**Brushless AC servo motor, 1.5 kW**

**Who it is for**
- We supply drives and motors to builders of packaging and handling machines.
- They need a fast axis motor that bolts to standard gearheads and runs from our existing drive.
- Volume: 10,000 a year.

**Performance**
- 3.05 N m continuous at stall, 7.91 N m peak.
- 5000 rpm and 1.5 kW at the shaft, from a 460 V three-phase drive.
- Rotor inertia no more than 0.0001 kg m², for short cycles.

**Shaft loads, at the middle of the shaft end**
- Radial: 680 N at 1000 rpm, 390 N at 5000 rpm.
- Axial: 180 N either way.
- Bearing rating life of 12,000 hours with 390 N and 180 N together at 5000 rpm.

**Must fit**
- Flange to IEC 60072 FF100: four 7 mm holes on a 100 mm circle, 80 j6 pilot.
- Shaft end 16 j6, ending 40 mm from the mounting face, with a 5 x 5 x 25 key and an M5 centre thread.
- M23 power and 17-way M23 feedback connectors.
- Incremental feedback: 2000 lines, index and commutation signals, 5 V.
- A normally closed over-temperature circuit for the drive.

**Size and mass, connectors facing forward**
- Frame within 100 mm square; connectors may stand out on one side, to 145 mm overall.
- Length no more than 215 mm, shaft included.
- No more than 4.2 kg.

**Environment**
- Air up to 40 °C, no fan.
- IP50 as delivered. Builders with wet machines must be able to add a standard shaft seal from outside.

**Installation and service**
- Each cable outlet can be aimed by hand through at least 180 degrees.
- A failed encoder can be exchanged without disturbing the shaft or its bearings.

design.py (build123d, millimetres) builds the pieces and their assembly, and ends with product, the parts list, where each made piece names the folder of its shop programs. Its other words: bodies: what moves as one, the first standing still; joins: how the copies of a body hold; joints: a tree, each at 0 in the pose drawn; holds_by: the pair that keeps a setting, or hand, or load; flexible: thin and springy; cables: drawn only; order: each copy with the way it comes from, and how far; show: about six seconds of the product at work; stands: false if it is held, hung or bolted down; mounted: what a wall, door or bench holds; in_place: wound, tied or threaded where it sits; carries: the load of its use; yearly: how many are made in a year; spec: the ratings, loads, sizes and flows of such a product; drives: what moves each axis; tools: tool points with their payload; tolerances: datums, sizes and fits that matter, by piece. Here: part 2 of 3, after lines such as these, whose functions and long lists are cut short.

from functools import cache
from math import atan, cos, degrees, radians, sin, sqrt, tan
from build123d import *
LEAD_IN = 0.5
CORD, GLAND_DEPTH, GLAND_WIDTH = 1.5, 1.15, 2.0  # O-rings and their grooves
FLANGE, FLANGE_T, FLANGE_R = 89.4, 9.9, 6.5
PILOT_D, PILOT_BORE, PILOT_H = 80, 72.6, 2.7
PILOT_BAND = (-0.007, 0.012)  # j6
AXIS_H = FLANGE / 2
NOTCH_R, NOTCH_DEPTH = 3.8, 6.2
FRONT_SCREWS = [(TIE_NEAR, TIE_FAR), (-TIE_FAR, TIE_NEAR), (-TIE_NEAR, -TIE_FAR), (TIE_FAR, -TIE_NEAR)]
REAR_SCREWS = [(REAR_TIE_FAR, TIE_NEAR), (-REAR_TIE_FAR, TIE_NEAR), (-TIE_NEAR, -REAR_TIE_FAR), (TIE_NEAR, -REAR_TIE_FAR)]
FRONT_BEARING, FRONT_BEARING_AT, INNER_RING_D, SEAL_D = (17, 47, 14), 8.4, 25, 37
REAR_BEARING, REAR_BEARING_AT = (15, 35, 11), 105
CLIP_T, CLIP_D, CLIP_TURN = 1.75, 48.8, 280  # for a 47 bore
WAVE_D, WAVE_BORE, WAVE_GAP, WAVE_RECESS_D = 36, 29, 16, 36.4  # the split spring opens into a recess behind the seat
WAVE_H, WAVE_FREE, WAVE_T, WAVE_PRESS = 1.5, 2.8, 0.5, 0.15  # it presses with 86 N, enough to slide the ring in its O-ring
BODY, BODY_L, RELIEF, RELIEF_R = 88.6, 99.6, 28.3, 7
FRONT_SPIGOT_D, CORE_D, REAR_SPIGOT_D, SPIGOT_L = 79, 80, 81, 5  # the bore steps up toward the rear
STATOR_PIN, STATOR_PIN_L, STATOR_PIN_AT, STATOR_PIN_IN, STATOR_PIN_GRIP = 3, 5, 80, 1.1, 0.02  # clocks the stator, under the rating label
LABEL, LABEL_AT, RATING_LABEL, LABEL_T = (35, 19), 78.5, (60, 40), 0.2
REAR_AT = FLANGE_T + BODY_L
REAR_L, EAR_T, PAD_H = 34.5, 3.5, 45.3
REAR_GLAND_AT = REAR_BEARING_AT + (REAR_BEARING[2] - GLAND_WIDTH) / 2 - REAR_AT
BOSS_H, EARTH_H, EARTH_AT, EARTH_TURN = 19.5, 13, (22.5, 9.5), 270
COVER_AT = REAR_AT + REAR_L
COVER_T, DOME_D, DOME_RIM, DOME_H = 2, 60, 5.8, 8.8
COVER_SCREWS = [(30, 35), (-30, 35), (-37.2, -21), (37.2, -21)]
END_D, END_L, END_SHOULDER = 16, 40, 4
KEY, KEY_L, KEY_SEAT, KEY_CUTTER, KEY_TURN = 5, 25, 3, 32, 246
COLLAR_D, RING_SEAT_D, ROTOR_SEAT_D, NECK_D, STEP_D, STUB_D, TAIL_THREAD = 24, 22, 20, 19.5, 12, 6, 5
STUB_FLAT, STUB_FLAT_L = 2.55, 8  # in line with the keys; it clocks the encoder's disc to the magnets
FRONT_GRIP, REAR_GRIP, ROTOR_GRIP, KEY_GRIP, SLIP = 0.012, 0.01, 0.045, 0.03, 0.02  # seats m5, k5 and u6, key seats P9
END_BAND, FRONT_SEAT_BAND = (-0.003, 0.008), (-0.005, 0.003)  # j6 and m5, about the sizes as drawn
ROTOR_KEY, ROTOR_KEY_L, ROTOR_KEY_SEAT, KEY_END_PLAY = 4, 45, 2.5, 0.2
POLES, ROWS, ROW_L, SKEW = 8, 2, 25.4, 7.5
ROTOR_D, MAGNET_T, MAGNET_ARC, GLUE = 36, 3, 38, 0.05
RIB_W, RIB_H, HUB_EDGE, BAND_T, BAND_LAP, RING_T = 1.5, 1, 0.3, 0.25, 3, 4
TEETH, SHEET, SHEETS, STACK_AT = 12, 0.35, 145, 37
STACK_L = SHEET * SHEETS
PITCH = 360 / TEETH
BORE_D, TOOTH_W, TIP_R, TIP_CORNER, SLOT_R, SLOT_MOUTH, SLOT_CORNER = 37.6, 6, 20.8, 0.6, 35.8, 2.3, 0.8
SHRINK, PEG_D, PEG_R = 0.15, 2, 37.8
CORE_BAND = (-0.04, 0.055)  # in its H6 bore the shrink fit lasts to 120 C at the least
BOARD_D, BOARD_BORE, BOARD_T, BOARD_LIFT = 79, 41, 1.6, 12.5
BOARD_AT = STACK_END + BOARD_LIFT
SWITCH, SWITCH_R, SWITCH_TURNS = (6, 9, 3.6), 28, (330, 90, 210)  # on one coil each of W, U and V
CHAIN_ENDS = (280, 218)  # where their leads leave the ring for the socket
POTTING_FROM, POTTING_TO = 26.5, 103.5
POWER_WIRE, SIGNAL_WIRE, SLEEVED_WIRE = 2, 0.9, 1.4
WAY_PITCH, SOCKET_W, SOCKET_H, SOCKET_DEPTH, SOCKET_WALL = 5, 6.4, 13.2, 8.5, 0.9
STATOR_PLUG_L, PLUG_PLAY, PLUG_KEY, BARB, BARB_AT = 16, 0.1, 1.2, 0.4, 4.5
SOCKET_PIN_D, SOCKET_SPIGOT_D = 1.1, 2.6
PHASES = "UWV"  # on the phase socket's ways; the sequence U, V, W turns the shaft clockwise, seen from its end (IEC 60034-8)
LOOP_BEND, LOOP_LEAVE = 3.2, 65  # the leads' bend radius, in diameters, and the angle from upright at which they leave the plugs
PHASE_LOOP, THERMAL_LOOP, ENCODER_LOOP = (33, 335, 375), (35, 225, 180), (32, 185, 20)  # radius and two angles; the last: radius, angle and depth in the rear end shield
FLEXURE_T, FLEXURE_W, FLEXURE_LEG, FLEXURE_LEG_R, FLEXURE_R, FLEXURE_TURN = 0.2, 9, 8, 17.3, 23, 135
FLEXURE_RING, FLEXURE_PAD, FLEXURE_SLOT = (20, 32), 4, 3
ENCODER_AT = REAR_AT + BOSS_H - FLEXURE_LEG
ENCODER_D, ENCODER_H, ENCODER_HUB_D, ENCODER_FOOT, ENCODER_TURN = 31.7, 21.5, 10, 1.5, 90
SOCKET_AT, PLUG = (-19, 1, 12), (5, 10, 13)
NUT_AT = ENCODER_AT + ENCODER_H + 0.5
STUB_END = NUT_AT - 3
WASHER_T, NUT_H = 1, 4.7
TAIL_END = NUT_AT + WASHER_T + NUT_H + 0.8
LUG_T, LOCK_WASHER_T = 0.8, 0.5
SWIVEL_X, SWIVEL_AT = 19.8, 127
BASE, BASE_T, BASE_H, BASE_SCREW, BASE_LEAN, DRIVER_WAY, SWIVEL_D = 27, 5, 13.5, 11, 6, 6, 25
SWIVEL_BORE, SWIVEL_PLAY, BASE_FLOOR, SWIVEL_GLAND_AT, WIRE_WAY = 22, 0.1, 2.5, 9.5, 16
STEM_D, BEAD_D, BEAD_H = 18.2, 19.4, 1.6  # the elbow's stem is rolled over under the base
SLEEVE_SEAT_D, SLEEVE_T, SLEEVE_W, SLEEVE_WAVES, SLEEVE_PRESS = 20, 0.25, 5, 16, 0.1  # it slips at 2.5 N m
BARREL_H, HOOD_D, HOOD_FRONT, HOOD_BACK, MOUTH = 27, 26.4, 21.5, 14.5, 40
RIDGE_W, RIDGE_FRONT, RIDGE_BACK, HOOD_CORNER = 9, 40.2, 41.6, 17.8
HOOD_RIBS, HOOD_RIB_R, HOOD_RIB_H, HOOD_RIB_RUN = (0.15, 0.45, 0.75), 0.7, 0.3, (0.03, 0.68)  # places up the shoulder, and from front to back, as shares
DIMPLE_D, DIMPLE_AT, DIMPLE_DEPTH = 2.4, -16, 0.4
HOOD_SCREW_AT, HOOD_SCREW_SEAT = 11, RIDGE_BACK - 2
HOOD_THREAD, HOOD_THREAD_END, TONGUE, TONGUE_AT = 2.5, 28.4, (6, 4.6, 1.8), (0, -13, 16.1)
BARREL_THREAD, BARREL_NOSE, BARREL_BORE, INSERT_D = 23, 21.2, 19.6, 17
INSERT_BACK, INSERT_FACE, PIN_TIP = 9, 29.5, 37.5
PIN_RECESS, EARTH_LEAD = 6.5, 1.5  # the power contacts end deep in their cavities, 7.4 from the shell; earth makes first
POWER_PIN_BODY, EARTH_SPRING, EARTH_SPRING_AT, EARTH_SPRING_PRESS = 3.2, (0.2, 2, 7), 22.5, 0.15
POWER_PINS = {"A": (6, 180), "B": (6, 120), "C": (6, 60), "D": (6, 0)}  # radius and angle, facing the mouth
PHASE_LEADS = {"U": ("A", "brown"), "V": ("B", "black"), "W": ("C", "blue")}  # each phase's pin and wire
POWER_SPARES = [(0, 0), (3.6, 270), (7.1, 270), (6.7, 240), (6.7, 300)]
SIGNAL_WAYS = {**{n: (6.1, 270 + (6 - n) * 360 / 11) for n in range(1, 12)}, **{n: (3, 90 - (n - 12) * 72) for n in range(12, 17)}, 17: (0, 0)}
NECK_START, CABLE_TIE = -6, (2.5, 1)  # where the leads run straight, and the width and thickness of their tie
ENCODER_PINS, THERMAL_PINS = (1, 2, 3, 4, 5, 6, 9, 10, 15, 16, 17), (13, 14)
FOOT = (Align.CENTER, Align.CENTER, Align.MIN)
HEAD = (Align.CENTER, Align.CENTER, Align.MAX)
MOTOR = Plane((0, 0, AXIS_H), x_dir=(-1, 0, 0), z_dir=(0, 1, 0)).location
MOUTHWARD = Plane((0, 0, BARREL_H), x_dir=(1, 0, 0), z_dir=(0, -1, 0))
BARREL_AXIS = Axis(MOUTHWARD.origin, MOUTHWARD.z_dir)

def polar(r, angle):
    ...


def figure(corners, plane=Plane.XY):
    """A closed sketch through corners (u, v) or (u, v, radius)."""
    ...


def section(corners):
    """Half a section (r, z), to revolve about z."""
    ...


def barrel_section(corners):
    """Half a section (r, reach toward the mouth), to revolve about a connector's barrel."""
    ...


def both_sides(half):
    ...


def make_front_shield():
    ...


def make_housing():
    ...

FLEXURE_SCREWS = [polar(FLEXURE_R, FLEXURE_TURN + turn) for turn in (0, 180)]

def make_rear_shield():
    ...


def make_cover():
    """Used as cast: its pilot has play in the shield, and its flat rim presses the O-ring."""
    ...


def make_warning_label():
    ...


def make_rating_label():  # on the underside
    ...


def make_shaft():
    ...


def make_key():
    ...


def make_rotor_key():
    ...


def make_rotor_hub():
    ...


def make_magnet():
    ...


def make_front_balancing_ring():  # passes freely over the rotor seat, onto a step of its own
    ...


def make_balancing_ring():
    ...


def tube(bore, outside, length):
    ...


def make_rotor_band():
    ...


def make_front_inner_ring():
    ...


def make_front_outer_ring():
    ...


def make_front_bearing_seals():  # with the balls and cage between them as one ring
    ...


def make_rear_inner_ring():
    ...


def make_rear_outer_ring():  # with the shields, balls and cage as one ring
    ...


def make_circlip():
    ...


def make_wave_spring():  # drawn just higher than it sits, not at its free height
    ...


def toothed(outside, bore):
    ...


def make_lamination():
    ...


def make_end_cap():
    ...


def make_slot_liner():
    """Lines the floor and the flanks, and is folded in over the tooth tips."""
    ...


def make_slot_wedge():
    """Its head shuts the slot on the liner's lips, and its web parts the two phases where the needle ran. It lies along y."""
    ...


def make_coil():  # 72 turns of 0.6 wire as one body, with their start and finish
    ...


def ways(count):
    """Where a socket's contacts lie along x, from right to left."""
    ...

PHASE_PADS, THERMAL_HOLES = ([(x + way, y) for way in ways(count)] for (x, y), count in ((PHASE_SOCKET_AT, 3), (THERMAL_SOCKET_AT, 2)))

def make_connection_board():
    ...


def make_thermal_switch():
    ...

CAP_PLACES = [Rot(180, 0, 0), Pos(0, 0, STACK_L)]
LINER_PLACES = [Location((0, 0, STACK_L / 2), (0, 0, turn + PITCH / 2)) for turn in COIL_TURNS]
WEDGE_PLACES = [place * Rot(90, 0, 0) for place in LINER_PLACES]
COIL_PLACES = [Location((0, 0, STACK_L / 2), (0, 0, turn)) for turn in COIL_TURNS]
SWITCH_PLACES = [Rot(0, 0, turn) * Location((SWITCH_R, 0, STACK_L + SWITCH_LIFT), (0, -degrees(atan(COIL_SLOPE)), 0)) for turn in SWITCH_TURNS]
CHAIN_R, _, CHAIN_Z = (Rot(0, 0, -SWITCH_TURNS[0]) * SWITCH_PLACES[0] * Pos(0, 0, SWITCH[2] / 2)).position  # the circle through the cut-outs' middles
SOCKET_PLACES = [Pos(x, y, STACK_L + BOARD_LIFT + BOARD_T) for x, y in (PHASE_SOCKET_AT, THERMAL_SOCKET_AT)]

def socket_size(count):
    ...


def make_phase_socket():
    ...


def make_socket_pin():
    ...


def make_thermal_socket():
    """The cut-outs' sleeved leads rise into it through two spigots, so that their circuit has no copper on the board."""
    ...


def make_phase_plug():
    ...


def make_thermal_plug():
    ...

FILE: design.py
def make_potting():
    """Fills what the stator leaves free, round a mandrel of the bore's size."""
    front, back, bore, board, lead = POTTING_FROM - STACK_AT, POTTING_TO - STACK_AT, BORE_D / 2, STACK_L + BOARD_LIFT, SLEEVED_WIRE / 2 + 0.1
    with BuildPart() as resin:
        revolve(section([(bore, front), (FRONT_SPIGOT_D / 2, front), (FRONT_SPIGOT_D / 2, 0), (CORE_D / 2, 0), (CORE_D / 2, back), (bore, back)]), Axis.Z)
        # it closes round the cut-outs' sleeved leads: one ring, and a bend up into each way of their socket
        with BuildSketch(Plane.XZ.rotated((0, 0, CHAIN_ENDS[0] - 2))):
            with Locations((CHAIN_R, CHAIN_Z)):
                Circle(lead + GLUE)
        revolve(axis=Axis.Z, revolution_arc=(SWITCH_TURNS[-1] - CHAIN_ENDS[0]) % 360, mode=Mode.SUBTRACT)
        for hole, turn in zip(THERMAL_HOLES, CHAIN_ENDS):
            with BuildLine() as rise:
                FilletPolyline((*hole, board + BOARD_T), (*hole, CHAIN_Z), (*polar(CHAIN_R, turn), CHAIN_Z), radius=LOOP_BEND * SLEEVED_WIRE)
            with BuildSketch(Plane((*hole, board + BOARD_T))):
                Circle(lead)
            sweep(path=rise.line, mode=Mode.SUBTRACT)
        with Locations((0, 0, board)):
            add(tube(BOARD_BORE, BOARD_D, BOARD_T), mode=Mode.SUBTRACT)
            with Locations(*PHASE_PADS):
                Cylinder(SOCKET_PIN_D / 2, 0.6, align=HEAD, mode=Mode.SUBTRACT)
        for place, count in zip(SOCKET_PLACES, (3, 2)):
            with Locations(place):
                Box(*socket_size(count), align=FOOT, mode=Mode.SUBTRACT)
        extrude(toothed(CORE_D + SHRINK, BORE_D), amount=STACK_L, mode=Mode.SUBTRACT)
        for piece, places in ((make_thermal_switch(), SWITCH_PLACES), (make_slot_liner(), LINER_PLACES), (make_slot_wedge(), WEDGE_PLACES), (make_end_cap(), CAP_PLACES), (make_coil(), COIL_PLACES)):
            add([place * piece for place in places], mode=Mode.SUBTRACT)
    return resin.part


# ---------------------------------------------------------------- encoder and earth lug


def make_encoder_body():
    x, y, z = SOCKET_AT
    with BuildPart() as body:
        with Locations((0, 0, ENCODER_FOOT)):
            Cylinder(ENCODER_D / 2, ENCODER_H - ENCODER_FOOT - BOARD_T, align=FOOT)
        with Locations((x + 2, y, z)):
            Box(PLUG[0] + 6, 8, PLUG[2] + 2)
        with Locations((x, y + PLUG[1] / 2 - 1, z)):
            Box(PLUG[0] - 2 * SLIP, PLUG[1], PLUG[2] + 0.1, mode=Mode.SUBTRACT)
            with Locations((-PLUG[0] / 2, 0, 2)):  # way for the plug's key
                Box(1.3, PLUG[1], 2.1, mode=Mode.SUBTRACT)
        with Locations(Location((0, 0, FLEXURE_LEG), (0, 0, FLEXURE_TURN - ENCODER_TURN))):  # two pads, to which the flexure is riveted
            Box(FLEXURE_W, 2 * FLEXURE_LEG_R, FLEXURE_PAD, align=FOOT)
        Hole(ENCODER_HUB_D / 2 + 0.05)
        revolve(section([(0, 11), (14, 11), (14, 13), (0, 13)]), Axis.Z, mode=Mode.SUBTRACT)
    return body.part


def make_encoder_hub():
    """With its glass disc, whose index and commutation tracks are set to the flat in its bore."""
    r, top = ENCODER_HUB_D / 2, NUT_AT - ENCODER_AT
    with BuildPart() as hub:
        revolve(section([(STUB_D / 2, ENCODER_FOOT), (r, ENCODER_FOOT), (r, 11.1), (13.2, 11.1), (13.2, 11.9), (r + 2, 11.9), (r + 2, 12.9), (r, 12.9), (r, top), (STUB_D / 2, top)]), Axis.Z)
        with Locations((STUB_FLAT + SLIP, 0, STUB_END - ENCODER_AT)):
            Box(1, 4, STUB_FLAT_L - LEAD_IN, align=(Align.MIN, Align.CENTER, Align.MAX))
    return hub.part


def make_encoder_board():
    with BuildPart() as board:
        add(tube(ENCODER_HUB_D + 3, ENCODER_D, BOARD_T))
        with Locations((0, 0, BOARD_T)), PolarLocations(11.5, 3, 30):  # line drivers and comparator
            Box(4, 7, 1.2, align=FOOT)
    return board.part


def make_encoder_flexure():
    """A ring with four bent legs. Two stand on the shield's bosses and give along x, two hold the body and give along y, each pair with 55 N/mm at most.
    Edgewise they are stiff, and carry the torque; the ring gives along the shaft."""
    t, leg, toe = FLEXURE_T, FLEXURE_LEG_R, FLEXURE_R + 3.5
    outer, inner = (leg + t, 0, LEAD_IN + t), (leg, t, LEAD_IN)
    foot = [(leg + t, FLEXURE_LEG, LEAD_IN), (toe, FLEXURE_LEG), (toe, FLEXURE_LEG + t), (leg, FLEXURE_LEG + t, LEAD_IN + t)]
    tab = [(leg + t, FLEXURE_LEG + FLEXURE_PAD), (leg, FLEXURE_LEG + FLEXURE_PAD)]
    with BuildPart() as flexure:
        Cylinder(FLEXURE_RING[1] / 2, t, align=FOOT)
        for end, plane in ((foot, Plane.XZ), (tab, Plane.YZ)):
            extrude(figure(both_sides([outer, *end, inner]), plane), amount=FLEXURE_W / 2, both=True)
        with BuildSketch():
            Circle(FLEXURE_RING[0] / 2)
            with PolarLocations(FLEXURE_R, 2):  # slotted, to trim the commutation by 4 degrees either way
                SlotCenterToCenter(FLEXURE_SLOT, 3.3, rotation=90)
        extrude(amount=FLEXURE_LEG + t, mode=Mode.SUBTRACT)
    return flexure.part


def make_encoder_plug():
    with BuildPart() as plug:
        Box(*PLUG)
        with Locations((-PLUG[0] / 2, 0, 2)):
            Box(1.2, PLUG[1], 2)
    return plug.part


def make_earth_lug():
    with BuildPart() as lug:
        with BuildSketch():
            Circle(4)
            with Locations((5, 0)):
                Rectangle(6, 3)
            Circle(2.15, mode=Mode.SUBTRACT)
        extrude(amount=LUG_T)
        with BuildSketch(Plane.YZ.offset(6)):
            with Locations((0, 1.8)):
                Circle(1.7)
                Circle(POWER_WIRE / 2, mode=Mode.SUBTRACT)
        extrude(amount=5)
    return lug.part


def make_earth_washer():  # its teeth drawn flat
    with BuildPart() as washer:
        add(tube(4.3, 8, LOCK_WASHER_T))
        with PolarLocations(4, 11):
            Box(1.8, 0.4, 2 * LOCK_WASHER_T, mode=Mode.SUBTRACT)
    return washer.part


# ---------------------------------------------------------------- connectors


def make_connector_base():  # painted outside only
    bore, floor = SWIVEL_BORE / 2, (STEM_D + SWIVEL_PLAY) / 2
    with BuildPart() as base:
        with BuildSketch():
            RectangleRounded(BASE, BASE, BASE / 2 - BASE_SCREW)
        extrude(amount=BASE_T)
        # a dome between four leaning, arched facets, and a collar
        extrude(base.faces().sort_by(Axis.Z)[-1], amount=BASE_H - BASE_T, taper=BASE_LEAN)
        revolve(section([(0, 0), (BASE, 0), (BASE, BASE_T), (16.4, BASE_T), (14.8, 8.8, 4), (SWIVEL_D / 2, 11.2), (SWIVEL_D / 2, BASE_H), (0, BASE_H)]), Axis.Z, mode=Mode.INTERSECT)
        revolve(section([(0, 0), (floor, 0), (floor, BASE_FLOOR), (bore, BASE_FLOOR), (bore, BASE_H - LEAD_IN), (bore + LEAD_IN, BASE_H), (0, BASE_H)]), Axis.Z, mode=Mode.SUBTRACT)
        revolve(section([(10.2, 0), (10.2 + GLAND_WIDTH, 0), (10.2 + GLAND_WIDTH, GLAND_DEPTH), (10.2, GLAND_DEPTH)]), Axis.Z, mode=Mode.SUBTRACT)
        with Locations((0, 0, BASE_T)), GridLocations(2 * BASE_SCREW, 2 * BASE_SCREW, 2, 2):
            Cylinder(DRIVER_WAY / 2, BASE_H, align=FOOT, mode=Mode.SUBTRACT)
            Hole(1.6)
    return base.part


def make_friction_sleeve():
    """A corrugated steel band, squeezed between the bare faces of base and elbow: it holds the swivel where it is set, and earths the one to the other"""
    low, high = SLEEVE_SEAT_D / 2 - SLEEVE_PRESS, SWIVEL_BORE / 2 - SLEEVE_T
    with BuildPart() as sleeve:
        with BuildSketch(Plane.XY.offset(BASE_FLOOR)):
            for off, mode in ((SLEEVE_T, Mode.ADD), (0, Mode.SUBTRACT)):
                with BuildLine():
                    Spline([polar((high if k % 2 else low) + off, k * 180 / SLEEVE_WAVES) for k in range(2 * SLEEVE_WAVES)], periodic=True)
                make_face(mode=mode)
        extrude(amount=SLEEVE_W)
    return sleeve.part


@cache
def elbow_shell():
    r = HOOD_D / 2
    with BuildPart() as shell:
        # the hood: a barrel with a flat ridge that rises toward the back, rounded off there in plan
        sections, shoulders = [], []
        for y, top in ((-HOOD_FRONT, RIDGE_FRONT + 0.2), (HOOD_BACK, RIDGE_BACK)):
            with BuildSketch(Plane.XZ.offset(-y), mode=Mode.PRIVATE) as hood:
                with BuildLine():
                    u, v = polar(r, 36)
                    ThreePointArc((u, BARREL_H + v), (0, BARREL_H - r), (-u, BARREL_H + v))
                    shoulder = TangentArc((u, BARREL_H + v), (RIDGE_W / 2, top), tangent=(-v, u))
                    TangentArc((-u, BARREL_H + v), (-RIDGE_W / 2, top), tangent=(v, u))
                    Line((-RIDGE_W / 2, top), (RIDGE_W / 2, top))
                make_face()
            sections.append(hood.sketch)
            shoulders.append([Plane.XZ.offset(-y).from_local_coords(shoulder @ t + (shoulder % t).rotate(Axis.Z, 90) * (HOOD_RIB_R - HOOD_RIB_H)) for t in HOOD_RIBS])
        loft(sections, ruled=True)
        # three ribs along each shoulder
        for front, back in zip(*shoulders):
            start, end = (front + (back - front) * share for share in HOOD_RIB_RUN)
            with Locations(Plane(start, z_dir=end - start)):
                rib = Cylinder(HOOD_RIB_R, (end - start).length, align=FOOT)
            mirror(rib, about=Plane.YZ)
        extrude(figure(both_sides([(HOOD_D, -HOOD_D), (r + 0.1, -HOOD_D + 1), (r + 0.1, HOOD_CORNER - r, 9), (HOOD_CORNER - HOOD_BACK + 0.2, HOOD_BACK - 0.1, 4)])), amount=2 * BARREL_H, mode=Mode.INTERSECT)
        # the neck, with a rib up its back
        with Locations((0, 0, BASE_H)):
            Cylinder(SWIVEL_D / 2, BARREL_H - BASE_H, align=FOOT)
        extrude(figure(both_sides([(10, HOOD_CORNER - 10.5), (HOOD_CORNER - HOOD_BACK - 0.2, HOOD_BACK - 0.3, 4)]), Plane.XY.offset(BASE_H + 1.4)), amount=BARREL_H - BASE_H)
        # grip hollows, the dimple that shows where the plug's key goes, and the hood screw's recess
        with Locations((r + 6.4, -11, BARREL_H), (-r - 6.4, -11, BARREL_H)):
            Cylinder(7.2, HOOD_D, mode=Mode.SUBTRACT)
        with Locations((0, DIMPLE_AT, RIDGE_FRONT + 0.4 - DIMPLE_DEPTH)):
            Cylinder(DIMPLE_D / 2, 1, align=FOOT, mode=Mode.SUBTRACT)
        with Locations((0, HOOD_SCREW_AT, HOOD_SCREW_SEAT)):
            Cylinder(2.6, 3, align=FOOT, mode=Mode.SUBTRACT)
        # the wires' way
        Cylinder(WIRE_WAY / 2, BARREL_H, align=FOOT, mode=Mode.SUBTRACT)
        revolve(barrel_section([(0, -7.5), (INSERT_D / 2, -7.5, 5), (INSERT_D / 2, HOOD_FRONT - 6), (10, HOOD_FRONT - 6), (10, HOOD_FRONT), (0, HOOD_FRONT)]), BARREL_AXIS, mode=Mode.SUBTRACT)
    return shell.part


@cache
def behind_seam():
    """The elbow's side of its slanted joint with the hood. What overhangs the base's screws comes off with the hood."""
    seam = [(HOOD_BACK + 1, 39), (9, 34), (5, 34), (-SWIVEL_D / 2 - 1.5, BASE_H + 1.5)]
    with BuildPart() as side:
        extrude(figure([*seam, (seam[-1][0], 0), (seam[0][0], 0)], Plane.YZ), amount=HOOD_D, both=True)
        with Locations(*both_sides([(BASE_SCREW, -BASE_SCREW)])):
            Hole(DRIVER_WAY / 2)
    return side.part


def make_connector_elbow():
    r, gland, seat, stem, way = (SWIVEL_BORE - SWIVEL_PLAY) / 2, SWIVEL_BORE / 2 - GLAND_DEPTH, SLEEVE_SEAT_D / 2, STEM_D / 2, WIRE_WAY / 2
    shoulder, under = BASE_FLOOR + SLEEVE_W + LEAD_IN, -SWIVEL_PLAY / 2
    with BuildPart() as elbow:
        add(elbow_shell())
        add(behind_seam(), mode=Mode.INTERSECT)
        # bead, stem, the sleeve's seat and the journal with its O-ring groove
        revolve(section([(way, -BEAD_H, 0.7), (BEAD_D / 2, -BEAD_H, 0.7), (BEAD_D / 2, under), (stem, under), (stem, BASE_FLOOR + 0.2), (seat - 0.3, BASE_FLOOR + 0.2), (seat, BASE_FLOOR + 0.5),
                         (seat, shoulder), (r - 0.3, shoulder), (r, shoulder + 0.3), (r, SWIVEL_GLAND_AT), (gland, SWIVEL_GLAND_AT), (gland, SWIVEL_GLAND_AT + GLAND_WIDTH),
                         (r, SWIVEL_GLAND_AT + GLAND_WIDTH), (r, BASE_H), (way, BASE_H)]), Axis.Z)
        # the hood slides onto this tongue from the front, and is screwed down at the back
        with Locations(TONGUE_AT):
            Box(*TONGUE)
        with Locations((0, HOOD_SCREW_AT, HOOD_THREAD_END)):
            Cylinder(HOOD_THREAD / 2, HOOD_D, align=FOOT, mode=Mode.SUBTRACT)
    return elbow.part


def make_connector_hood():
    with BuildPart() as hood:
        add(elbow_shell())
        add(behind_seam(), mode=Mode.SUBTRACT)
        with Locations(TONGUE_AT):
            Box(*[size + 2 * SLIP for size in TONGUE], mode=Mode.SUBTRACT)
        with Locations((0, HOOD_SCREW_AT, HOOD_SCREW_SEAT)):
            Hole(HOOD_THREAD / 2 + 0.1)
    return hood.part


def make_connector_barrel():  # takes M23 x 1 screw and quick-lock plugs
    crest, nose, bore, seat = BARREL_THREAD / 2, BARREL_NOSE / 2, BARREL_BORE / 2, INSERT_FACE - 1
    with BuildPart() as barrel:
        revolve(barrel_section([(INSERT_D / 2, HOOD_FRONT - 6), (10, HOOD_FRONT - 6), (10, HOOD_FRONT), (HOOD_D / 2, HOOD_FRONT), (HOOD_D / 2 - 0.3, HOOD_FRONT + 0.7), (crest, HOOD_FRONT + 1.7),
                                (crest, 24.6), (nose - 0.2, 24.6), (nose - 0.2, 26), (crest, 26.6), (crest, 35.2), (nose, 35.8), (nose, MOUTH - 0.3), (nose - 0.3, MOUTH),
                                (bore, MOUTH), (bore, seat + GLAND_WIDTH), (bore + 0.4, seat + GLAND_WIDTH), (bore + 0.4, seat), (INSERT_D / 2, seat)]), BARREL_AXIS)
        # three flats across the thread, for quick-lock plugs
        with BuildSketch(MOUTHWARD.offset(25)):
            with PolarLocations(nose + 2.1, 3, 30):
                Rectangle(4, 9)
        extrude(amount=MOUTH, mode=Mode.SUBTRACT)
    return barrel.part


def make_power_insert():
    with BuildPart() as insert:
        r = BARREL_BORE / 2
        revolve(barrel_section([(0, INSERT_BACK), (INSERT_D / 2, INSERT_BACK), (INSERT_D / 2, INSERT_FACE - 1), (r, INSERT_FACE - 1), (r, MOUTH), (r - 1.1, MOUTH), (r - 1.1, INSERT_FACE), (0, INSERT_FACE)]), BARREL_AXIS)
        with BuildSketch(MOUTHWARD.offset(INSERT_FACE)):  # keys in the sleeve
            with Locations(*[Location(polar(r - 1.2, turn), turn) for turn in (50, 90, 130, 160)]):
                Rectangle(1.2, 1.8)
        extrude(amount=MOUTH - INSERT_FACE - 0.5)
        with BuildSketch(MOUTHWARD.offset(INSERT_FACE)):  # barriers between the ways, collars round the spare ones
            with Locations(*[Location(polar(5.6, turn), turn) for turn in (-30, 30, 90, 150, 210)]):
                Rectangle(6.6, 0.6)
            Circle(2.6)
            Circle(2, mode=Mode.SUBTRACT)
            with Locations(*[polar(*way) for way in POWER_SPARES]):
                Circle(1.4)
        extrude(amount=1.5)
        with BuildSketch(MOUTHWARD):
            with Locations(*[polar(*way) for way in POWER_SPARES]):
                Circle(0.7)
            with Locations(*[polar(*way) for way in POWER_PINS.values()]):
                Circle(POWER_PIN_BODY / 2)
        extrude(amount=INSERT_FACE + 1.5, mode=Mode.SUBTRACT)
        with Locations(MOUTHWARD), Locations((INSERT_D / 2, 0, EARTH_SPRING_AT)):  # the earth spring's window
            Box(POWER_PIN_BODY, EARTH_SPRING[1] + 0.1, EARTH_SPRING[2] + 0.1, mode=Mode.SUBTRACT)
    return insert.part


def make_earth_spring():
    """A bowed leaf in the power insert. Its ends lie on pin D and its crown presses on the barrel, and so earths the shell"""
    t, width, length = EARTH_SPRING
    pin, crown = POWER_PINS["D"][0] + POWER_PIN_BODY / 2 - GLUE, INSERT_D / 2 + EARTH_SPRING_PRESS
    with BuildPart() as spring:
        with BuildSketch(Plane.XZ):
            with BuildLine():
                inner, outer = (ThreePointArc((pin + off, -length / 2), (crown - t + off, 0), (pin + off, length / 2)) for off in (0, t))
                Line(inner @ 0, outer @ 0)
                Line(inner @ 1, outer @ 1)
            make_face()
        extrude(amount=width / 2, both=True)
    return spring.part


def make_signal_insert():
    with BuildPart() as insert:
        revolve(barrel_section([(0, INSERT_BACK), (INSERT_D / 2, INSERT_BACK), (INSERT_D / 2, INSERT_FACE - 1), (0, INSERT_FACE - 1)]), BARREL_AXIS)
        with BuildSketch(MOUTHWARD.offset(INSERT_FACE - 1)):
            Circle(6.6)
            with Locations(*[polar(*SIGNAL_WAYS[n]) for n in range(1, 12)]):
                Circle(1.5)
        extrude(amount=2.5)
        with BuildSketch(MOUTHWARD):
            with Locations(*[polar(*way) for way in SIGNAL_WAYS.values()]):
                Circle(0.8)
        extrude(amount=MOUTH, mode=Mode.SUBTRACT)
    return insert.part


def contact(d, body, wire, collar, tip):
    """A turned pin, from its crimp barrel at z = 0 to its round tip."""
    with BuildPart() as pin:
        revolve(section([(wire / 2, 0), (body / 2, 0), (body / 2, collar), (d / 2, collar), (d / 2, tip, 0.45 * d), (0, tip), (0, 6), (wire / 2, 6)]), Axis.Z)
    return pin.part


def in_the_neck(way, wire):
    """Where a contact's lead lies in a connector's neck."""
    x, rise = polar(*way)
    return 0.8 * x, 0.7 * rise + (0.5 if wire == SIGNAL_WIRE else -0.5)


def make_cable_tie():  # binds the earth lead to the phase leads under the swivel
    width, thickness = CABLE_TIE
    leads = figure([in_the_neck(way, POWER_WIRE) for way in reversed(POWER_PINS.values())])
    with BuildPart() as tie:
        with BuildSketch():
            offset(leads, amount=POWER_WIRE / 2 + thickness)
            with Locations((0, -4)):
                Rectangle(4.5, 4)
            offset(leads, amount=POWER_WIRE / 2, mode=Mode.SUBTRACT)
        extrude(amount=width)
    return tie.part


def make_power_pin():
    return contact(2, POWER_PIN_BODY, POWER_WIRE, INSERT_FACE - INSERT_BACK - PIN_RECESS - EARTH_LEAD, PIN_TIP - INSERT_BACK - PIN_RECESS)


def make_signal_pin():
    return contact(1, 1.6, SIGNAL_WIRE, INSERT_FACE + 1.5 - INSERT_BACK, PIN_TIP - INSERT_BACK)


# ---------------------------------------------------------------- standard parts


def cap_screw(d, length, head, key):
    with BuildPart() as screw:
        Cylinder(head / 2, d, align=FOOT)
        chamfer(screw.edges().sort_by(Axis.Z)[-1], 0.1 * d)
        Cylinder(d / 2, length, align=HEAD)
        chamfer(screw.edges().sort_by(Axis.Z)[0], 0.12 * d)
        with BuildSketch(Plane.XY.offset(d)):
            RegularPolygon(key / 2, 6, major_radius=False)
        extrude(amount=-0.55 * d, mode=Mode.SUBTRACT)
    return screw.part


def button_screw(d, length, head, height, key):
    with BuildPart() as screw:
        with BuildSketch(Plane.XZ):
            with BuildLine():
                Polyline((0.2 * head, height), (0, height), (0, -length), (0.38 * d, -length), (d / 2, 0.12 * d - length), (d / 2, 0), (head / 2, 0), (head / 2, 0.15 * height))
                RadiusArc((0.2 * head, height), (head / 2, 0.15 * height), 0.55 * head)
            make_face()
        revolve(axis=Axis.Z)
        with BuildSketch(Plane.XY.offset(height)):
            RegularPolygon(key / 2, 6, major_radius=False)
        extrude(amount=-0.65 * height, mode=Mode.SUBTRACT)
    return screw.part


def pan_screw(d, length, head, height):
    with BuildPart() as screw:
        revolve(section([(0, -length), (0.38 * d, -length), (d / 2, 0.12 * d - length), (d / 2, 0), (head / 2, 0), (head / 2, height, 0.55 * height), (0, height)]), Axis.Z)
        with BuildSketch(Plane.XY.offset(height)):
            Rectangle(d, 0.25 * d)
            Rectangle(0.25 * d, d)
        extrude(amount=-0.55 * height, mode=Mode.SUBTRACT)
    return screw.part


def make_stator_pin():
    with BuildPart() as pin:
        Cylinder(STATOR_PIN / 2, STATOR_PIN_L, align=FOOT)
        chamfer(pin.edges().filter_by(GeomType.CIRCLE), 0.3)
    return pin.part


def make_encoder_nut():
    with BuildPart() as nut:
        with BuildSketch():
            RegularPolygon(4, 6, major_radius=False)
            Circle(TAIL_THREAD / 2, mode=Mode.SUBTRACT)
        extrude(amount=NUT_H)
    return nut.part


def o_ring(bore):
    with BuildPart() as ring:
        Torus((bore + CORD) / 2, CORD / 2)
    return ring.part


# ---------------------------------------------------------------- assembly


def at(depth, x=0.0, y=0.0, turn=0.0):
    return MOTOR * Location((x, y, depth), (0, 0, turn))


def on_shaft(depth, x=0.0):
    return at(depth, turn=KEY_TURN) * Pos(x, 0, 0)


OVER = Rot(180, 0, 0)
POWER, FEEDBACK = (Pos(x, SWIVEL_AT, AXIS_H + PAD_H) for x in (-SWIVEL_X, SWIVEL_X))
CONNECTORS = (POWER, FEEDBACK)
ROW_PLACES = [on_shaft(STACK_AT + ROW_L / 2), on_shaft(STACK_AT + 1.5 * ROW_L) * OVER]
BASE_SCREWS = [Pos(x * BASE_SCREW, y * BASE_SCREW, BASE_T) for x in (-1, 1) for y in (-1, 1)]
ENCODER_PLACE = at(ENCODER_AT, turn=ENCODER_TURN)
PLUG_PLACE = ENCODER_PLACE * Pos(SOCKET_AT) * Pos(0, PLUG[1] / 2 - 1)
LUG_PLACE = at(REAR_AT + EARTH_H, *EARTH_AT, EARTH_TURN)
STATOR_PLUG_PLACES = [at(STACK_AT) * place * Pos(0, 0, SOCKET_H - SOCKET_DEPTH) for place in SOCKET_PLACES]
PIN_DEPTHS = {pin: PIN_RECESS + (EARTH_LEAD if pin == "D" else 0) for pin in POWER_PINS}


def pin_place(connector, way, depth=0.0):
    return connector * MOUTHWARD.location * Pos(*polar(*way), INSERT_BACK + depth)


if __name__ == "__main__":
    lamination, end_cap, liner, wedge, coil = make_lamination(), make_end_cap(), make_slot_liner(), make_slot_wedge(), make_coil()
    switch, socket_pin, hub, magnet, warning_label = make_thermal_switch(), make_socket_pin(), make_rotor_hub(), make_magnet(), make_warning_label()
    base, sleeve, elbow, hood = make_connector_base(), make_friction_sleeve(), make_connector_elbow(), make_connector_hood()
    barrel, power_pin, signal_pin = make_connector_barrel(), make_power_pin(), make_signal_pin()
    body_screw, flexure_screw = cap_screw(4, 16, 7, 3), pan_screw(3, 6, 5.6, 2.4)
    cover_screw, base_screw, hood_screw = button_screw(3, 8, 5.7, 1.65, 2), button_screw(3, 10, 5.7, 1.65, 2), button_screw(HOOD_THREAD, 10, 4.7, 1.4, 1.5)
    base_seal, swivel_seal = o_ring(21), o_ring(19.5)
    assembly = Compound(children=[
        at(0) * make_front_shield(),  # Front end shield-1
        at(FLANGE_T) * make_housing(),  # Housing-1
        at(REAR_AT) * make_rear_shield(),  # Rear end shield-1
        at(COVER_AT) * make_cover(),  # Cover-1
        *[at(NOTCH_DEPTH, x, y) * OVER * body_screw for x, y in FRONT_SCREWS],  # Body screw
        *[at(REAR_AT + EAR_T, x, y) * body_screw for x, y in REAR_SCREWS],  # Body screw
        *[at(COVER_AT + COVER_T, x, y) * cover_screw for x, y in COVER_SCREWS],  # Cover screw
        at(FLANGE_T + SPIGOT_L / 2) * o_ring(76.5),  # Front O-ring-1
        at(REAR_AT - SPIGOT_L / 2) * o_ring(78.5),  # Rear O-ring-1
        at(COVER_AT - GLAND_DEPTH / 2) * o_ring(75.5),  # Cover O-ring-1
        *[Location((side * BODY / 2, LABEL_AT, AXIS_H), (90, side * 90, 0)) * warning_label for side in (-1, 1)],  # Warning label
        Location((0, LABEL_AT - RATING_LABEL[1] / 4, AXIS_H - BODY / 2), (180, 0, 90)) * make_rating_label(),  # Rating label-1
        Location((0, STATOR_PIN_AT, AXIS_H - CORE_D / 2 + STATOR_PIN_IN)) * OVER * make_stator_pin(),  # Stator pin-1
        *[at(STACK_AT + k * SHEET) * lamination for k in range(SHEETS)],  # Lamination
        *[at(STACK_AT) * place * end_cap for place in CAP_PLACES],  # End cap
        *[at(STACK_AT) * place * liner for place in LINER_PLACES],  # Slot liner
        *[at(STACK_AT) * place * coil for place in COIL_PLACES],  # Coil
        *[at(STACK_AT) * place * wedge for place in WEDGE_PLACES],  # Slot wedge
        at(BOARD_AT) * make_connection_board(),  # Connection board-1
        *[at(STACK_AT) * place * switch for place in SWITCH_PLACES],  # Thermal switch
        at(STACK_AT) * SOCKET_PLACES[0] * make_phase_socket(),  # Phase socket-1
        *[at(BOARD_AT + BOARD_T, x, y) * socket_pin for x, y in PHASE_PADS],  # Socket pin
        at(STACK_AT) * SOCKET_PLACES[1] * make_thermal_socket(),  # Thermal socket-1
        at(STACK_AT) * make_potting(),  # Potting-1
        STATOR_PLUG_PLACES[0] * make_phase_plug(),  # Phase plug-1
        STATOR_PLUG_PLACES[1] * make_thermal_plug(),  # Thermal plug-1
        on_shaft(0) * make_shaft(),  # Shaft-1
        on_shaft(-END_L, END_D / 2 - KEY_SEAT) * make_key(),  # Key-1
        on_shaft(STACK_AT + ROW_L, ROTOR_SEAT_D / 2 - ROTOR_KEY_SEAT) * make_rotor_key(),  # Rotor key-1
        *[place * hub for place in ROW_PLACES],  # Rotor hub
        *[place * Rot(0, 0, SKEW / 2 + k * 360 / POLES) * magnet for place in ROW_PLACES for k in range(POLES)],  # Magnet
        on_shaft(STACK_AT) * OVER * make_front_balancing_ring(),  # Front balancing ring-1
        on_shaft(STACK_AT + ROWS * ROW_L) * make_balancing_ring(),  # Balancing ring-1
        on_shaft(STACK_AT - BAND_LAP) * make_rotor_band(),  # Rotor band-1
        at(FRONT_BEARING_AT) * make_front_inner_ring(),  # Front bearing inner ring-1
        at(FRONT_BEARING_AT) * make_front_outer_ring(),  # Front bearing outer ring-1
        at(FRONT_BEARING_AT + 0.4) * make_front_bearing_seals(),  # Front bearing seals-1
        at(FRONT_BEARING_AT - CLIP_T, turn=CLIP_TURN) * make_circlip(),  # Circlip-1
        at(REAR_BEARING_AT) * make_rear_inner_ring(),  # Rear bearing inner ring-1
        at(REAR_BEARING_AT) * make_rear_outer_ring(),  # Rear bearing outer ring-1

        at(REAR_BEARING_AT + REAR_BEARING[2]) * make_wave_spring(),  # Wave spring-1
        at(REAR_AT + REAR_GLAND_AT + GLAND_WIDTH / 2) * o_ring(34.5),  # Bearing O-ring-1
        ENCODER_PLACE * make_encoder_body(),  # Encoder body-1
        on_shaft(ENCODER_AT) * make_encoder_hub(),  # Encoder hub-1
        ENCODER_PLACE * Pos(0, 0, ENCODER_H - BOARD_T) * make_encoder_board(),  # Encoder board-1
        at(ENCODER_AT, turn=FLEXURE_TURN) * make_encoder_flexure(),  # Encoder flexure-1
        *[at(REAR_AT + BOSS_H + FLEXURE_T, x, y) * flexure_screw for x, y in FLEXURE_SCREWS],  # Flexure screw
        at(NUT_AT) * tube(5.3, 10, WASHER_T),  # Encoder washer-1
        at(NUT_AT + WASHER_T) * make_encoder_nut(),  # Encoder nut-1
        PLUG_PLACE * make_encoder_plug(),  # Encoder plug-1
        LUG_PLACE * make_earth_lug(),  # Earth lug-1
        LUG_PLACE * Pos(0, 0, LUG_T) * make_earth_washer(),  # Earth washer-1
        LUG_PLACE * Pos(0, 0, LUG_T + LOCK_WASHER_T) * cap_screw(4, 8, 7, 3),  # Earth screw-1
        POWER * Pos(0, 0, NECK_START) * make_cable_tie(),  # Cable tie-1
        *[place * base for place in CONNECTORS],  # Connector base
        *[place * sleeve for place in CONNECTORS],  # Friction sleeve
        *[place * Pos(0, 0, GLAND_DEPTH / 2) * base_seal for place in CONNECTORS],  # Base O-ring
        *[place * screw * base_screw for place in CONNECTORS for screw in BASE_SCREWS],  # Base screw
        *[place * Pos(0, 0, SWIVEL_GLAND_AT + GLAND_WIDTH / 2) * swivel_seal for place in CONNECTORS],  # Swivel O-ring
        *[place * elbow for place in CONNECTORS],  # Connector elbow
        *[place * hood for place in CONNECTORS],  # Connector hood
        *[place * Pos(0, HOOD_SCREW_AT, HOOD_SCREW_SEAT) * hood_screw for place in CONNECTORS],  # Hood screw
        *[place * barrel for place in CONNECTORS],  # Connector barrel
        POWER * make_power_insert(),  # Power insert-1
        POWER * MOUTHWARD.location * Pos(0, 0, EARTH_SPRING_AT) * make_earth_spring(),  # Earth spring-1
        FEEDBACK * make_signal_insert(),  # Signal insert-1
        FEEDBACK * MOUTHWARD.location * Pos(0, 0, INSERT_FACE - 1 + CORD / 2) * o_ring(17.5),  # Signal seal-1
        *[pin_place(POWER, way, PIN_DEPTHS[pin]) * power_pin for pin, way in POWER_PINS.items()],  # Power pin
        *[pin_place(FEEDBACK, SIGNAL_WAYS[n]) * signal_pin for n in ENCODER_PINS + THERMAL_PINS],  # Signal pin
    ])

# ---------------------------------------------------------------- wiring and product


def copies(name, count):
    return [f"{name}-{k + 1}" for k in range(count)]


def stop(body, place, point=(0, 0, 0), heading=(0, 0, 1)):
    """A cable's way point, given in the frame of a place."""
    start, ahead = ((place * Pos(Vector(point) + Vector(heading).normalized() * step)).position for step in (0, 1))
    return [body, [round(v, 2) for v in start], [round(v, 3) for v in ahead - start]]


def up_the_neck(body, connector, way, wire, depth=0.0):
    """From under a connector's base, up its neck and round the elbow into a contact's crimp barrel."""
    neck, rise = in_the_neck(way, wire), polar(*way)[1]
    return [stop("frame", connector, (*neck, NECK_START)), stop(body, connector, (*neck, BARREL_H + rise - INSERT_BACK - neck[1] + 0.5)),
            stop(body, pin_place(connector, way), (0, 0, -0.5)), stop(body, pin_place(connector, way, depth), (0, 0, 5))]


def round_shaft(r, angle, z, way):
    """A way point that heads round the shaft, z behind the rear end shield's joint face."""
    return stop("frame", at(REAR_AT + z, turn=angle), (r, 0, 0), (0, way, 0))


def from_plug(place, x, tier, loop, wire):
    """Out of one of the stator's plugs and up round the encoder, with the slack that the swivel and unplugging take. The leads lie in tiers."""
    r, start, end = loop
    way, bend, rise = (1 if end > start else -1), LOOP_BEND * wire, 1.1 * wire * tier
    ahead = Vector(polar(1, 90 - way * LOOP_LEAVE))
    top = Vector(x, 0, STATOR_PLUG_L + rise + bend) + ahead * bend
    z = (place * Pos(top)).position.Y - REAR_AT
    return [stop("frame", place, (x, 0, STATOR_PLUG_L - 4)), stop("frame", place, (x, 0, STATOR_PLUG_L + rise)), stop("frame", place, top, ahead),
            round_shaft(r, start, z, way), round_shaft(r, end, z, way)]


def phase_lead(k, pin, colour):
    start = from_plug(STATOR_PLUG_PLACES[0], ways(3)[k], k, PHASE_LOOP, POWER_WIRE)
    return {"d": POWER_WIRE, "finish": f"{colour} plastic", "through": start + up_the_neck("power connector", POWER, POWER_PINS[pin], POWER_WIRE, PIN_DEPTHS[pin])}


def earth_lead():
    """It leaves its lug away from the connector and turns back, so that it has more slack than the phases."""
    bend, barrel, height = LOOP_BEND * POWER_WIRE, 11, 1.8
    start = [*[stop("frame", LUG_PLACE, (x, 0, height), (1, 0, 0)) for x in (barrel - 4, barrel)], stop("frame", LUG_PLACE, (barrel + bend, 0, height + bend)),
             stop("frame", LUG_PLACE, (barrel, 0, height + 2 * bend), (-1, 0, 0))]
    return {"d": POWER_WIRE, "finish": "green plastic", "through": start + up_the_neck("power connector", POWER, POWER_PINS["D"], POWER_WIRE, PIN_DEPTHS["D"])}


def at_switch(k, side):
    return [stop("frame", at(STACK_AT) * SWITCH_PLACES[k], (0, side * SWITCH[1] / 2, SWITCH[2] / 2), (0, 1, 0))]


def at_thermal_socket(k, way):
    """Down out of the socket and away to the ring, or the other way about."""
    foot, bend = at(STACK_AT + CHAIN_Z, *THERMAL_HOLES[k]), LOOP_BEND * SLEEVED_WIRE
    away = (Vector(polar(CHAIN_R, CHAIN_ENDS[k])) - THERMAL_HOLES[k]).normalized()
    return [*[stop("frame", foot, (0, 0, bend + up), (0, 0, -way)) for up in (2, 0)], stop("frame", foot, away * bend, away * way)][::way]


def switch_lead(k):
    """The sleeved chain in the potting, once round over the coils' ends: from the thermal socket through the three cut-outs and back."""
    through = at_switch(k - 1, 1) if k else at_thermal_socket(0, 1)
    if k < len(SWITCH_TURNS):
        through += [round_shaft(CHAIN_R, SWITCH_TURNS[k] - n * PITCH, STACK_AT + CHAIN_Z - REAR_AT, 1) for n in range(3 if k else 1, 0, -1)] + at_switch(k, -1)
    else:
        through += at_thermal_socket(1, -1)
    return {"d": SLEEVED_WIRE, "finish": "white plastic", "through": through}


def thermal_lead(k, pin):
    start = from_plug(STATOR_PLUG_PLACES[1], ways(2)[1 - k], k, THERMAL_LOOP, SIGNAL_WIRE)
    return {"d": SIGNAL_WIRE, "finish": "white plastic", "through": start + up_the_neck("feedback connector", FEEDBACK, SIGNAL_WAYS[pin], SIGNAL_WIRE)}


def encoder_lead(k, pin, colour):
    across, along = 2 * (k % 2) - 1, 2 * (k // 2) - 5
    r, angle, z = ENCODER_LOOP
    start = [stop("frame", PLUG_PLACE, (across, PLUG[1] / 2, along), (0, 1, 0)), round_shaft(r - across, angle, z + along, -1)]
    return {"d": SIGNAL_WIRE, "finish": f"{colour} plastic", "through": start + up_the_neck("feedback connector", FEEDBACK, SIGNAL_WAYS[pin], SIGNAL_WIRE)}


def put(names, way, travel):
    return {"put": names if isinstance(names, list) else [names], "from": [round(v, 4) for v in way], "travel": travel}


def outward(place):
    return (place * Pos(1, 0, 0)).position - place.position


FRONT, BACK, UP = (0, -1, 0), (0, 1, 0), (0, 0, 1)
LAMINATIONS, COILS, LINERS, MAGNETS = copies("Lamination", SHEETS), copies("Coil", TEETH), copies("Slot liner", TEETH), copies("Magnet", ROWS * POLES)
WEDGES, SWITCHES, SOCKET_PINS = copies("Slot wedge", TEETH), copies("Thermal switch", len(SWITCH_TURNS)), copies("Socket pin", len(PHASE_PADS))
RINGS = ["Front balancing ring-1", "Balancing ring-1"]
PIN_COPIES = [copies("Power pin", len(POWER_PINS)), copies("Signal pin", len(ENCODER_PINS + THERMAL_PINS))]
INSERTS = [["Power insert-1", "Earth spring-1"], ["Signal insert-1"]]
FEET = [[f"{name}-{k}" for name in ("Connector base", "Friction sleeve", "Swivel O-ring", "Connector elbow")] for k in (1, 2)]
HOODS = [[f"{name}-{k}" for name in ("Connector hood", "Connector barrel")] for k in (1, 2)]
SWIVEL_IN, SWIVEL_OUT = 24, 222  # each is rated 180 degrees either way, but at these angles its barrel meets the other connector
# Neither bearing has a rubbing seal, whose heat would pass along the shaft to the encoder
FRONT_BEARING_NAME = "ball bearing 6303-2RZ C3, 17 x 47 x 14, non-contact seals, polyurea grease for 160 C"
REAR_BEARING_NAME = "ball bearing 6202-2Z C3, 15 x 35 x 11, polyurea grease for 160 C"
ENCODER_NAME = "hollow-shaft incremental encoder, 6 mm D-bore, 2000 lines, 8-pole commutation, 5 V 0.6 W"
FOOT_NAME, HOOD_NAME = "M23 right-angle receptacle, swivel foot 27 x 27", "M23 right-angle receptacle, hood"
POWER_INSERT_NAME, HEADER_NAME = "M23 power insert with earth spring, 9 ways, 630 V 30 A", "keyed board header, 3 ways at 5 mm, 630 V 16 A"

product = {
    "name": "AC servo motor, 100 mm frame, 1.5 kW",
    "yearly": 10000,
    "pieces": {
        "Front end shield": {"folder": "front_shield", "material": "aluminium A380", "finish": "aluminium"},
        "Housing": {"folder": "housing", "material": "aluminium 6063-T6", "finish": "black paint"},
        "Rear end shield": {"folder": "rear_shield", "material": "aluminium A380", "finish": "black paint"},
        "Cover": {"folder": "cover", "material": "aluminium A380", "finish": "black paint"},
        "Shaft": {"folder": "shaft", "material": "steel C45", "finish": "steel",
                  "threads": [{"male": True, "d": TAIL_THREAD, "pitch": 0.8, "from": [0, 0, TAIL_END], "to": [0, 0, NUT_AT - 1]}]},
        "Rotor hub": {"folder": "rotor_hub", "material": "sintered steel", "finish": "steel"},
        "Balancing ring": {"folder": "balancing_ring", "material": "aluminium 6061-T6", "finish": "aluminium"},
        "Front balancing ring": {"folder": "front_balancing_ring", "material": "aluminium 6061-T6", "finish": "aluminium"},
        # The strip comes annealed, with an insulating bonding varnish on both sides
        "Lamination": {"folder": "lamination", "material": "electrical steel M270-35A", "finish": "steel"},
        "End cap": {"folder": "end_cap", "material": "PPS-GF40", "finish": "#c9b58c plastic"},
        "Slot liner": {"bought": "aramid slot-liner paper 0.25 mm, class H", "finish": "white plastic", "grams": 0.6},  # the paper is bought, then die-cut and creased
        "Slot wedge": {"folder": "slot_wedge", "material": "PPS-GF40", "finish": "#c9b58c plastic"},
        "Connection board": {"folder": "connection_board", "material": "FR4", "finish": "green plastic"},
        "Warning label": {"folder": "warning_label", "material": "PET", "finish": "white plastic"},
        "Rating label": {"folder": "rating_label", "material": "PET", "finish": "white plastic"},
        "Coil": {"bought": "enamelled copper winding wire 0.6 mm, grade 2, class 200, 72 turns", "material": "copper", "finish": "copper", "grams": 26},  # the wire is bought, and wound on its tooth
        "Potting": {"bought": "heat-conducting epoxy potting resin, class H", "material": "resin", "finish": "#7a4a1e plastic", "grams": 138},
        "Thermal switch": {"bought": "bimetal thermal cut-out, normally closed, 150 C, body and leads double-sleeved for reinforced insulation, 4 kV AC", "finish": "white plastic", "grams": 1},
        "Phase socket": {"bought": HEADER_NAME, "material": "PA6-GF30 V0", "finish": "black plastic"},
        "Socket pin": {"bought": HEADER_NAME, "material": "brass C260", "finish": "tin"},
        "Phase plug": {"bought": "keyed crimp plug, 3 ways at 5 mm, 630 V 16 A", "material": "PA6-GF30 V0", "finish": "black plastic"},
        "Thermal socket": {"bought": "keyed crimp socket, 2 ways at 5 mm, 630 V", "material": "PA6-GF30 V0", "finish": "white plastic"},
        "Thermal plug": {"bought": "keyed crimp plug, 2 ways at 5 mm, 630 V", "material": "PA6-GF30 V0", "finish": "white plastic"},
        "Stator pin": {"bought": f"ISO2338 {STATOR_PIN}x{STATOR_PIN_L}"},
        "Magnet": {"bought": "NdFeB arc magnet N45UH, R18 x R15 x 25.4", "finish": "nickel", "grams": 6.3},
        "Rotor band": {"bought": "glass-fibre banding tape, class H", "finish": "#b9b27c plastic", "grams": 3.1},
        "Key": {"bought": "parallel key DIN 6885 B 5 x 5 x 25", "material": "steel C45", "finish": "steel"},
        "Rotor key": {"bought": "parallel key DIN 6885 A 4 x 4 x 45", "material": "steel C45", "finish": "steel"},
        "Front bearing inner ring": {"bought": FRONT_BEARING_NAME, "material": "bearing steel 100Cr6", "finish": "steel", "grams": 27},
        "Front bearing outer ring": {"bought": FRONT_BEARING_NAME, "material": "bearing steel 100Cr6", "finish": "steel", "grams": 63},
        "Front bearing seals": {"bought": FRONT_BEARING_NAME, "finish": "black plastic", "grams": 25},
        "Rear bearing inner ring": {"bought": REAR_BEARING_NAME, "material": "bearing steel 100Cr6", "finish": "steel"},
        "Rear bearing outer ring": {"bought": REAR_BEARING_NAME, "material": "bearing steel 100Cr6", "finish": "steel"},
        "Circlip": {"bought": "bevelled internal circlip 47 x 1.75", "material": "spring steel", "finish": "blackened steel", "flexible": True},
        "Wave spring": {"bought": f"split wave spring {WAVE_BORE} x {WAVE_D} x {WAVE_T}, free height {WAVE_FREE}", "material": "spring steel", "finish": "blackened steel", "flexible": True},
        "Encoder body": {"bought": ENCODER_NAME, "finish": "aluminium", "grams": 29},
        "Encoder hub": {"bought": ENCODER_NAME, "finish": "brass", "grams": 11},
        "Encoder board": {"bought": ENCODER_NAME, "finish": "green plastic", "grams": 3.5},
        "Encoder flexure": {"bought": ENCODER_NAME, "material": "stainless spring steel 301", "finish": "stainless steel", "grams": 1.5},
        "Encoder plug": {"bought": "keyed crimp plug, 2 x 6 ways at 2 mm", "material": "PA6-GF30 V0", "finish": "white plastic", "grams": 1},
        "Encoder washer": {"bought": "ISO7089 M5"},
        "Encoder nut": {"bought": "ISO4032 M5"},
        "Flexure screw": {"bought": "ISO7045 M3x6"},
        "Earth lug": {"bought": "crimp ring terminal M4, 0.75 mm2", "material": "copper", "finish": "tin"},
        "Earth washer": {"bought": "serrated lock washer DIN 6798 A 4.3", "material": "spring steel", "finish": "zinc steel"},
        "Earth screw": {"bought": "ISO4762 M4x8"},
        "Cable tie": {"bought": "heat-stabilised cable tie 2.5 x 100", "material": "PA6", "finish": "black plastic", "flexible": True},  # PA46, cut short
        "Body screw": {"bought": "ISO4762 M4x16", "finish": "blackened steel"},
        "Cover screw": {"bought": "ISO7380 M3x8", "finish": "blackened steel"},
        "Base screw": {"bought": "ISO7380 M3x10", "finish": "blackened steel"},
        "Hood screw": {"bought": "ISO7380 M2.5x10", "finish": "blackened steel"},
        "Front O-ring": {"bought": "ORING 76.5x1.5", "material": "rubber FKM"},
        "Rear O-ring": {"bought": "ORING 78.5x1.5", "material": "rubber FKM"},
        "Cover O-ring": {"bought": "ORING 75.5x1.5", "material": "rubber FKM"},
        "Bearing O-ring": {"bought": "ORING 34.5x1.5", "material": "rubber FKM"},
        "Base O-ring": {"bought": "ORING 21x1.5", "material": "rubber FKM"},
        "Signal seal": {"bought": "ORING 17.5x1.5", "material": "rubber FKM", "finish": "#5f9a66 rubber"},  # the mating plug squeezes it
        "Connector base": {"bought": FOOT_NAME, "material": "zinc", "finish": "black paint", "grams": 22},
        "Friction sleeve": {"bought": FOOT_NAME, "material": "stainless spring steel 301", "finish": "stainless steel", "flexible": True},
        "Swivel O-ring": {"bought": FOOT_NAME, "material": "rubber FKM", "finish": "black rubber"},
        "Connector elbow": {"bought": FOOT_NAME, "material": "zinc", "finish": "black paint", "grams": 32,
                            "threads": [{"male": False, "d": HOOD_THREAD, "pitch": 0.45, "from": [0, HOOD_SCREW_AT, 35.5], "to": [0, HOOD_SCREW_AT, HOOD_THREAD_END]}]},
        "Connector hood": {"bought": HOOD_NAME, "material": "zinc", "finish": "black paint", "grams": 30},
        "Connector barrel": {"bought": HOOD_NAME, "material": "zinc", "finish": "nickel", "grams": 17},
        "Power insert": {"bought": POWER_INSERT_NAME, "material": "PBT-GF30 V0", "finish": "#6b2018 plastic"},
        "Earth spring": {"bought": POWER_INSERT_NAME, "material": "phosphor bronze", "finish": "tin", "flexible": True},
        "Signal insert": {"bought": "M23 signal insert, 17 ways", "material": "PBT-GF30 V0", "finish": "#ece6dc plastic"},
        "Power pin": {"bought": "crimp pin contact 2 mm, gold plated, 30 A", "material": "brass C360", "finish": "gold"},
        "Signal pin": {"bought": "crimp pin contact 1 mm, gold plated", "material": "brass C360", "finish": "gold"},
    },
    "tolerances": {
        "Front end shield": {"features": [{"at": [PILOT_D / 2, 0, -PILOT_H / 2], "size": PILOT_BAND}]},
        "Shaft": {"features": [{"at": [-END_D / 2, 0, -END_L / 2], "size": END_BAND},
                               {"at": [-(FRONT_BEARING[0] + FRONT_GRIP) / 2, 0, FRONT_BEARING_AT + FRONT_BEARING[2] / 2], "size": FRONT_SEAT_BAND}]},
        "Lamination": {"features": [{"at": [0, (CORE_D + SHRINK) / 2, SHEET / 2], "size": CORE_BAND}]},
        "Housing": {"features": [{"at": [0, CORE_D / 2, STACK_AT + STACK_L / 2 - FLANGE_T], "size": "H6"}]},
    },
    "bodies": {
        "frame": ["Housing-1"],
        "rotor": ["Shaft-1", "Key-1", "Rotor key-1", *copies("Rotor hub", ROWS), *MAGNETS, *RINGS, "Rotor band-1",
                  "Front bearing inner ring-1", "Rear bearing inner ring-1", "Encoder hub-1", "Encoder washer-1", "Encoder nut-1"],
        "power connector": [*FEET[0][2:], *HOODS[0], "Hood screw-1", *INSERTS[0], *PIN_COPIES[0]],
        "feedback connector": [*FEET[1][2:], *HOODS[1], "Hood screw-2", *INSERTS[1], "Signal seal-1", *PIN_COPIES[1]],
    },
    # The body, cover, base and flexure screws and the encoder nut go in with thread-locking compound
    "joins": [
        *[[a, b, "glue"] for a, b in zip(LAMINATIONS, LAMINATIONS[1:])],
        *[[sheet, "Housing-1", "press"] for sheet in LAMINATIONS],  # shrunk in as one stack, with the housing at 200 C
        ["Stator pin-1", "Housing-1", "press"],
        *[[piece, "Potting-1", "glue"] for piece in (*COILS, *LINERS, *WEDGES, *copies("End cap", 2), *SWITCHES, "Connection board-1", "Phase socket-1", "Thermal socket-1", "Housing-1")],
        *[[piece, "Connection board-1", "solder"] for piece in (*COILS, *SOCKET_PINS)],
        ["Phase plug-1", "Phase socket-1", "snap"],
        ["Thermal plug-1", "Thermal socket-1", "snap"],
        ["Front bearing outer ring-1", "Front end shield-1", "glue"],  # with retaining compound for 180 C
        *[[piece, "Shaft-1", "press"] for piece in ("Key-1", "Rotor key-1", *RINGS, "Front bearing inner ring-1", "Rear bearing inner ring-1")],
        *[[hub, piece, "glue"] for hub, ring in zip(copies("Rotor hub", ROWS), RINGS) for piece in ("Shaft-1", ring)],
        *[[magnet, f"Rotor hub-{k // POLES + 1}", "glue"] for k, magnet in enumerate(MAGNETS)],
        *[["Rotor band-1", piece, "glue"] for piece in (*MAGNETS, *RINGS)],
        ["Encoder plug-1", "Encoder body-1", "press"],  # held by its contacts and latch
        *[[insert[0], f"Connector barrel-{k + 1}", "press"] for k, insert in enumerate(INSERTS)],  # latched in
        *[[pin, insert[0], "press"] for pins, insert in zip(PIN_COPIES, INSERTS) for pin in pins],  # clipped in
        *[[label, "Housing-1", "glue"] for label in (*copies("Warning label", 2), "Rating label-1")],
    ],
    "joints": [
        {"name": "shaft", "type": "hinge", "on": "frame", "moves": "rotor", "at": [0, 0, AXIS_H], "axis": FRONT},
        {"name": "power swivel", "type": "hinge", "on": "frame", "moves": "power connector", "at": POWER.position, "axis": [0, 0, -1], "range": [-SWIVEL_IN, SWIVEL_OUT],
         "holds_by": ["Friction sleeve-1", "Connector elbow-1"]},
        {"name": "feedback swivel", "type": "hinge", "on": "frame", "moves": "feedback connector", "at": FEEDBACK.position, "axis": UP, "range": [-SWIVEL_IN, SWIVEL_OUT],
         "holds_by": ["Friction sleeve-2", "Connector elbow-2"]},
    ],
    # 288 turns a phase, with the magnets at 120 C: 3.06 N m at 4.5 A of sine amplitude, and 8.0 N m at 14 A, where the teeth saturate.
    # Between lines 5 ohms, 23 mH and, cold, 330 V at 5000 rpm. All twelve coils and sixteen magnets drive; one of each is named
    "drives": [{"joint": "shaft", "by": ["Coil-1", "Magnet-1"], "rated": 3.05, "peak": 7.91, "speed": 30000, "brake": False}],
    "tools": [{"on": "Shaft-1", "at": [0, -END_L / 2, AXIS_H], "payload_kg": 40}],  # the radial load of 390 N at 5000 rpm, as a mass
    # Power: the drive's three phases, 460 V, 4.5 A continuous and 14 A peak, by pins A, B, C (30 A), 0.75 mm2 leads and the phase plug (16 A) to the board and the star winding.
    # Earth: pin D, which makes first, to the lug, with its own screw and lock washer on a bare boss of the rear end shield; and by the earth spring to the connector's shell.
    # Each shell reaches the frame by its hood screw, the steel friction sleeve and the base's screws on the bare pad.
    # Encoder: the drive's 5 V, 0.12 A, on pins 9 and 10; A, B and index on 1 to 6 and commutation on 15 to 17 go to its feedback input, by the keyed plug.
    # Thermal cut-outs: three in series, one on each phase, by the thermal plug and pins 13 and 14 to the drive's thermal input.
    # There is no brake or fan; fuses, the limit on current and its duration, and the stop circuit are the drive's.
    "cables": [
        *[phase_lead(k, *PHASE_LEADS[phase]) for k, phase in enumerate(PHASES)],
        earth_lead(),
        *[switch_lead(k) for k in range(len(SWITCH_TURNS) + 1)],
        *[thermal_lead(k, pin) for k, pin in enumerate(THERMAL_PINS)],
        *[encoder_lead(k, *lead) for k, lead in enumerate(zip(ENCODER_PINS, ("green", "grey", "blue", "purple", "orange", "yellow", "red", "black", "brown", "white", "pink")))],
    ],
    # Each insert comes with its leads, plugs and lug crimped on; these drop through the foot as the hood goes on. The cables have no steps
    "order": [
        {"group": "stator", "steps": [
            {"put": LAMINATIONS[:1]},
            *[put(sheet, BACK, 5) for sheet in LAMINATIONS[1:]],
            put("End cap-1", FRONT, 10),
            put("End cap-2", BACK, 10),
            put(LINERS, BACK, 70),
            {"put": COILS, "in_place": "wound"},
            put(WEDGES, BACK, 75),
            put(SWITCHES, BACK, 15),
            put("Connection board-1", BACK, 10),
            put(["Phase socket-1", *SOCKET_PINS], BACK, 10),
            put("Thermal socket-1", BACK, 10)]},
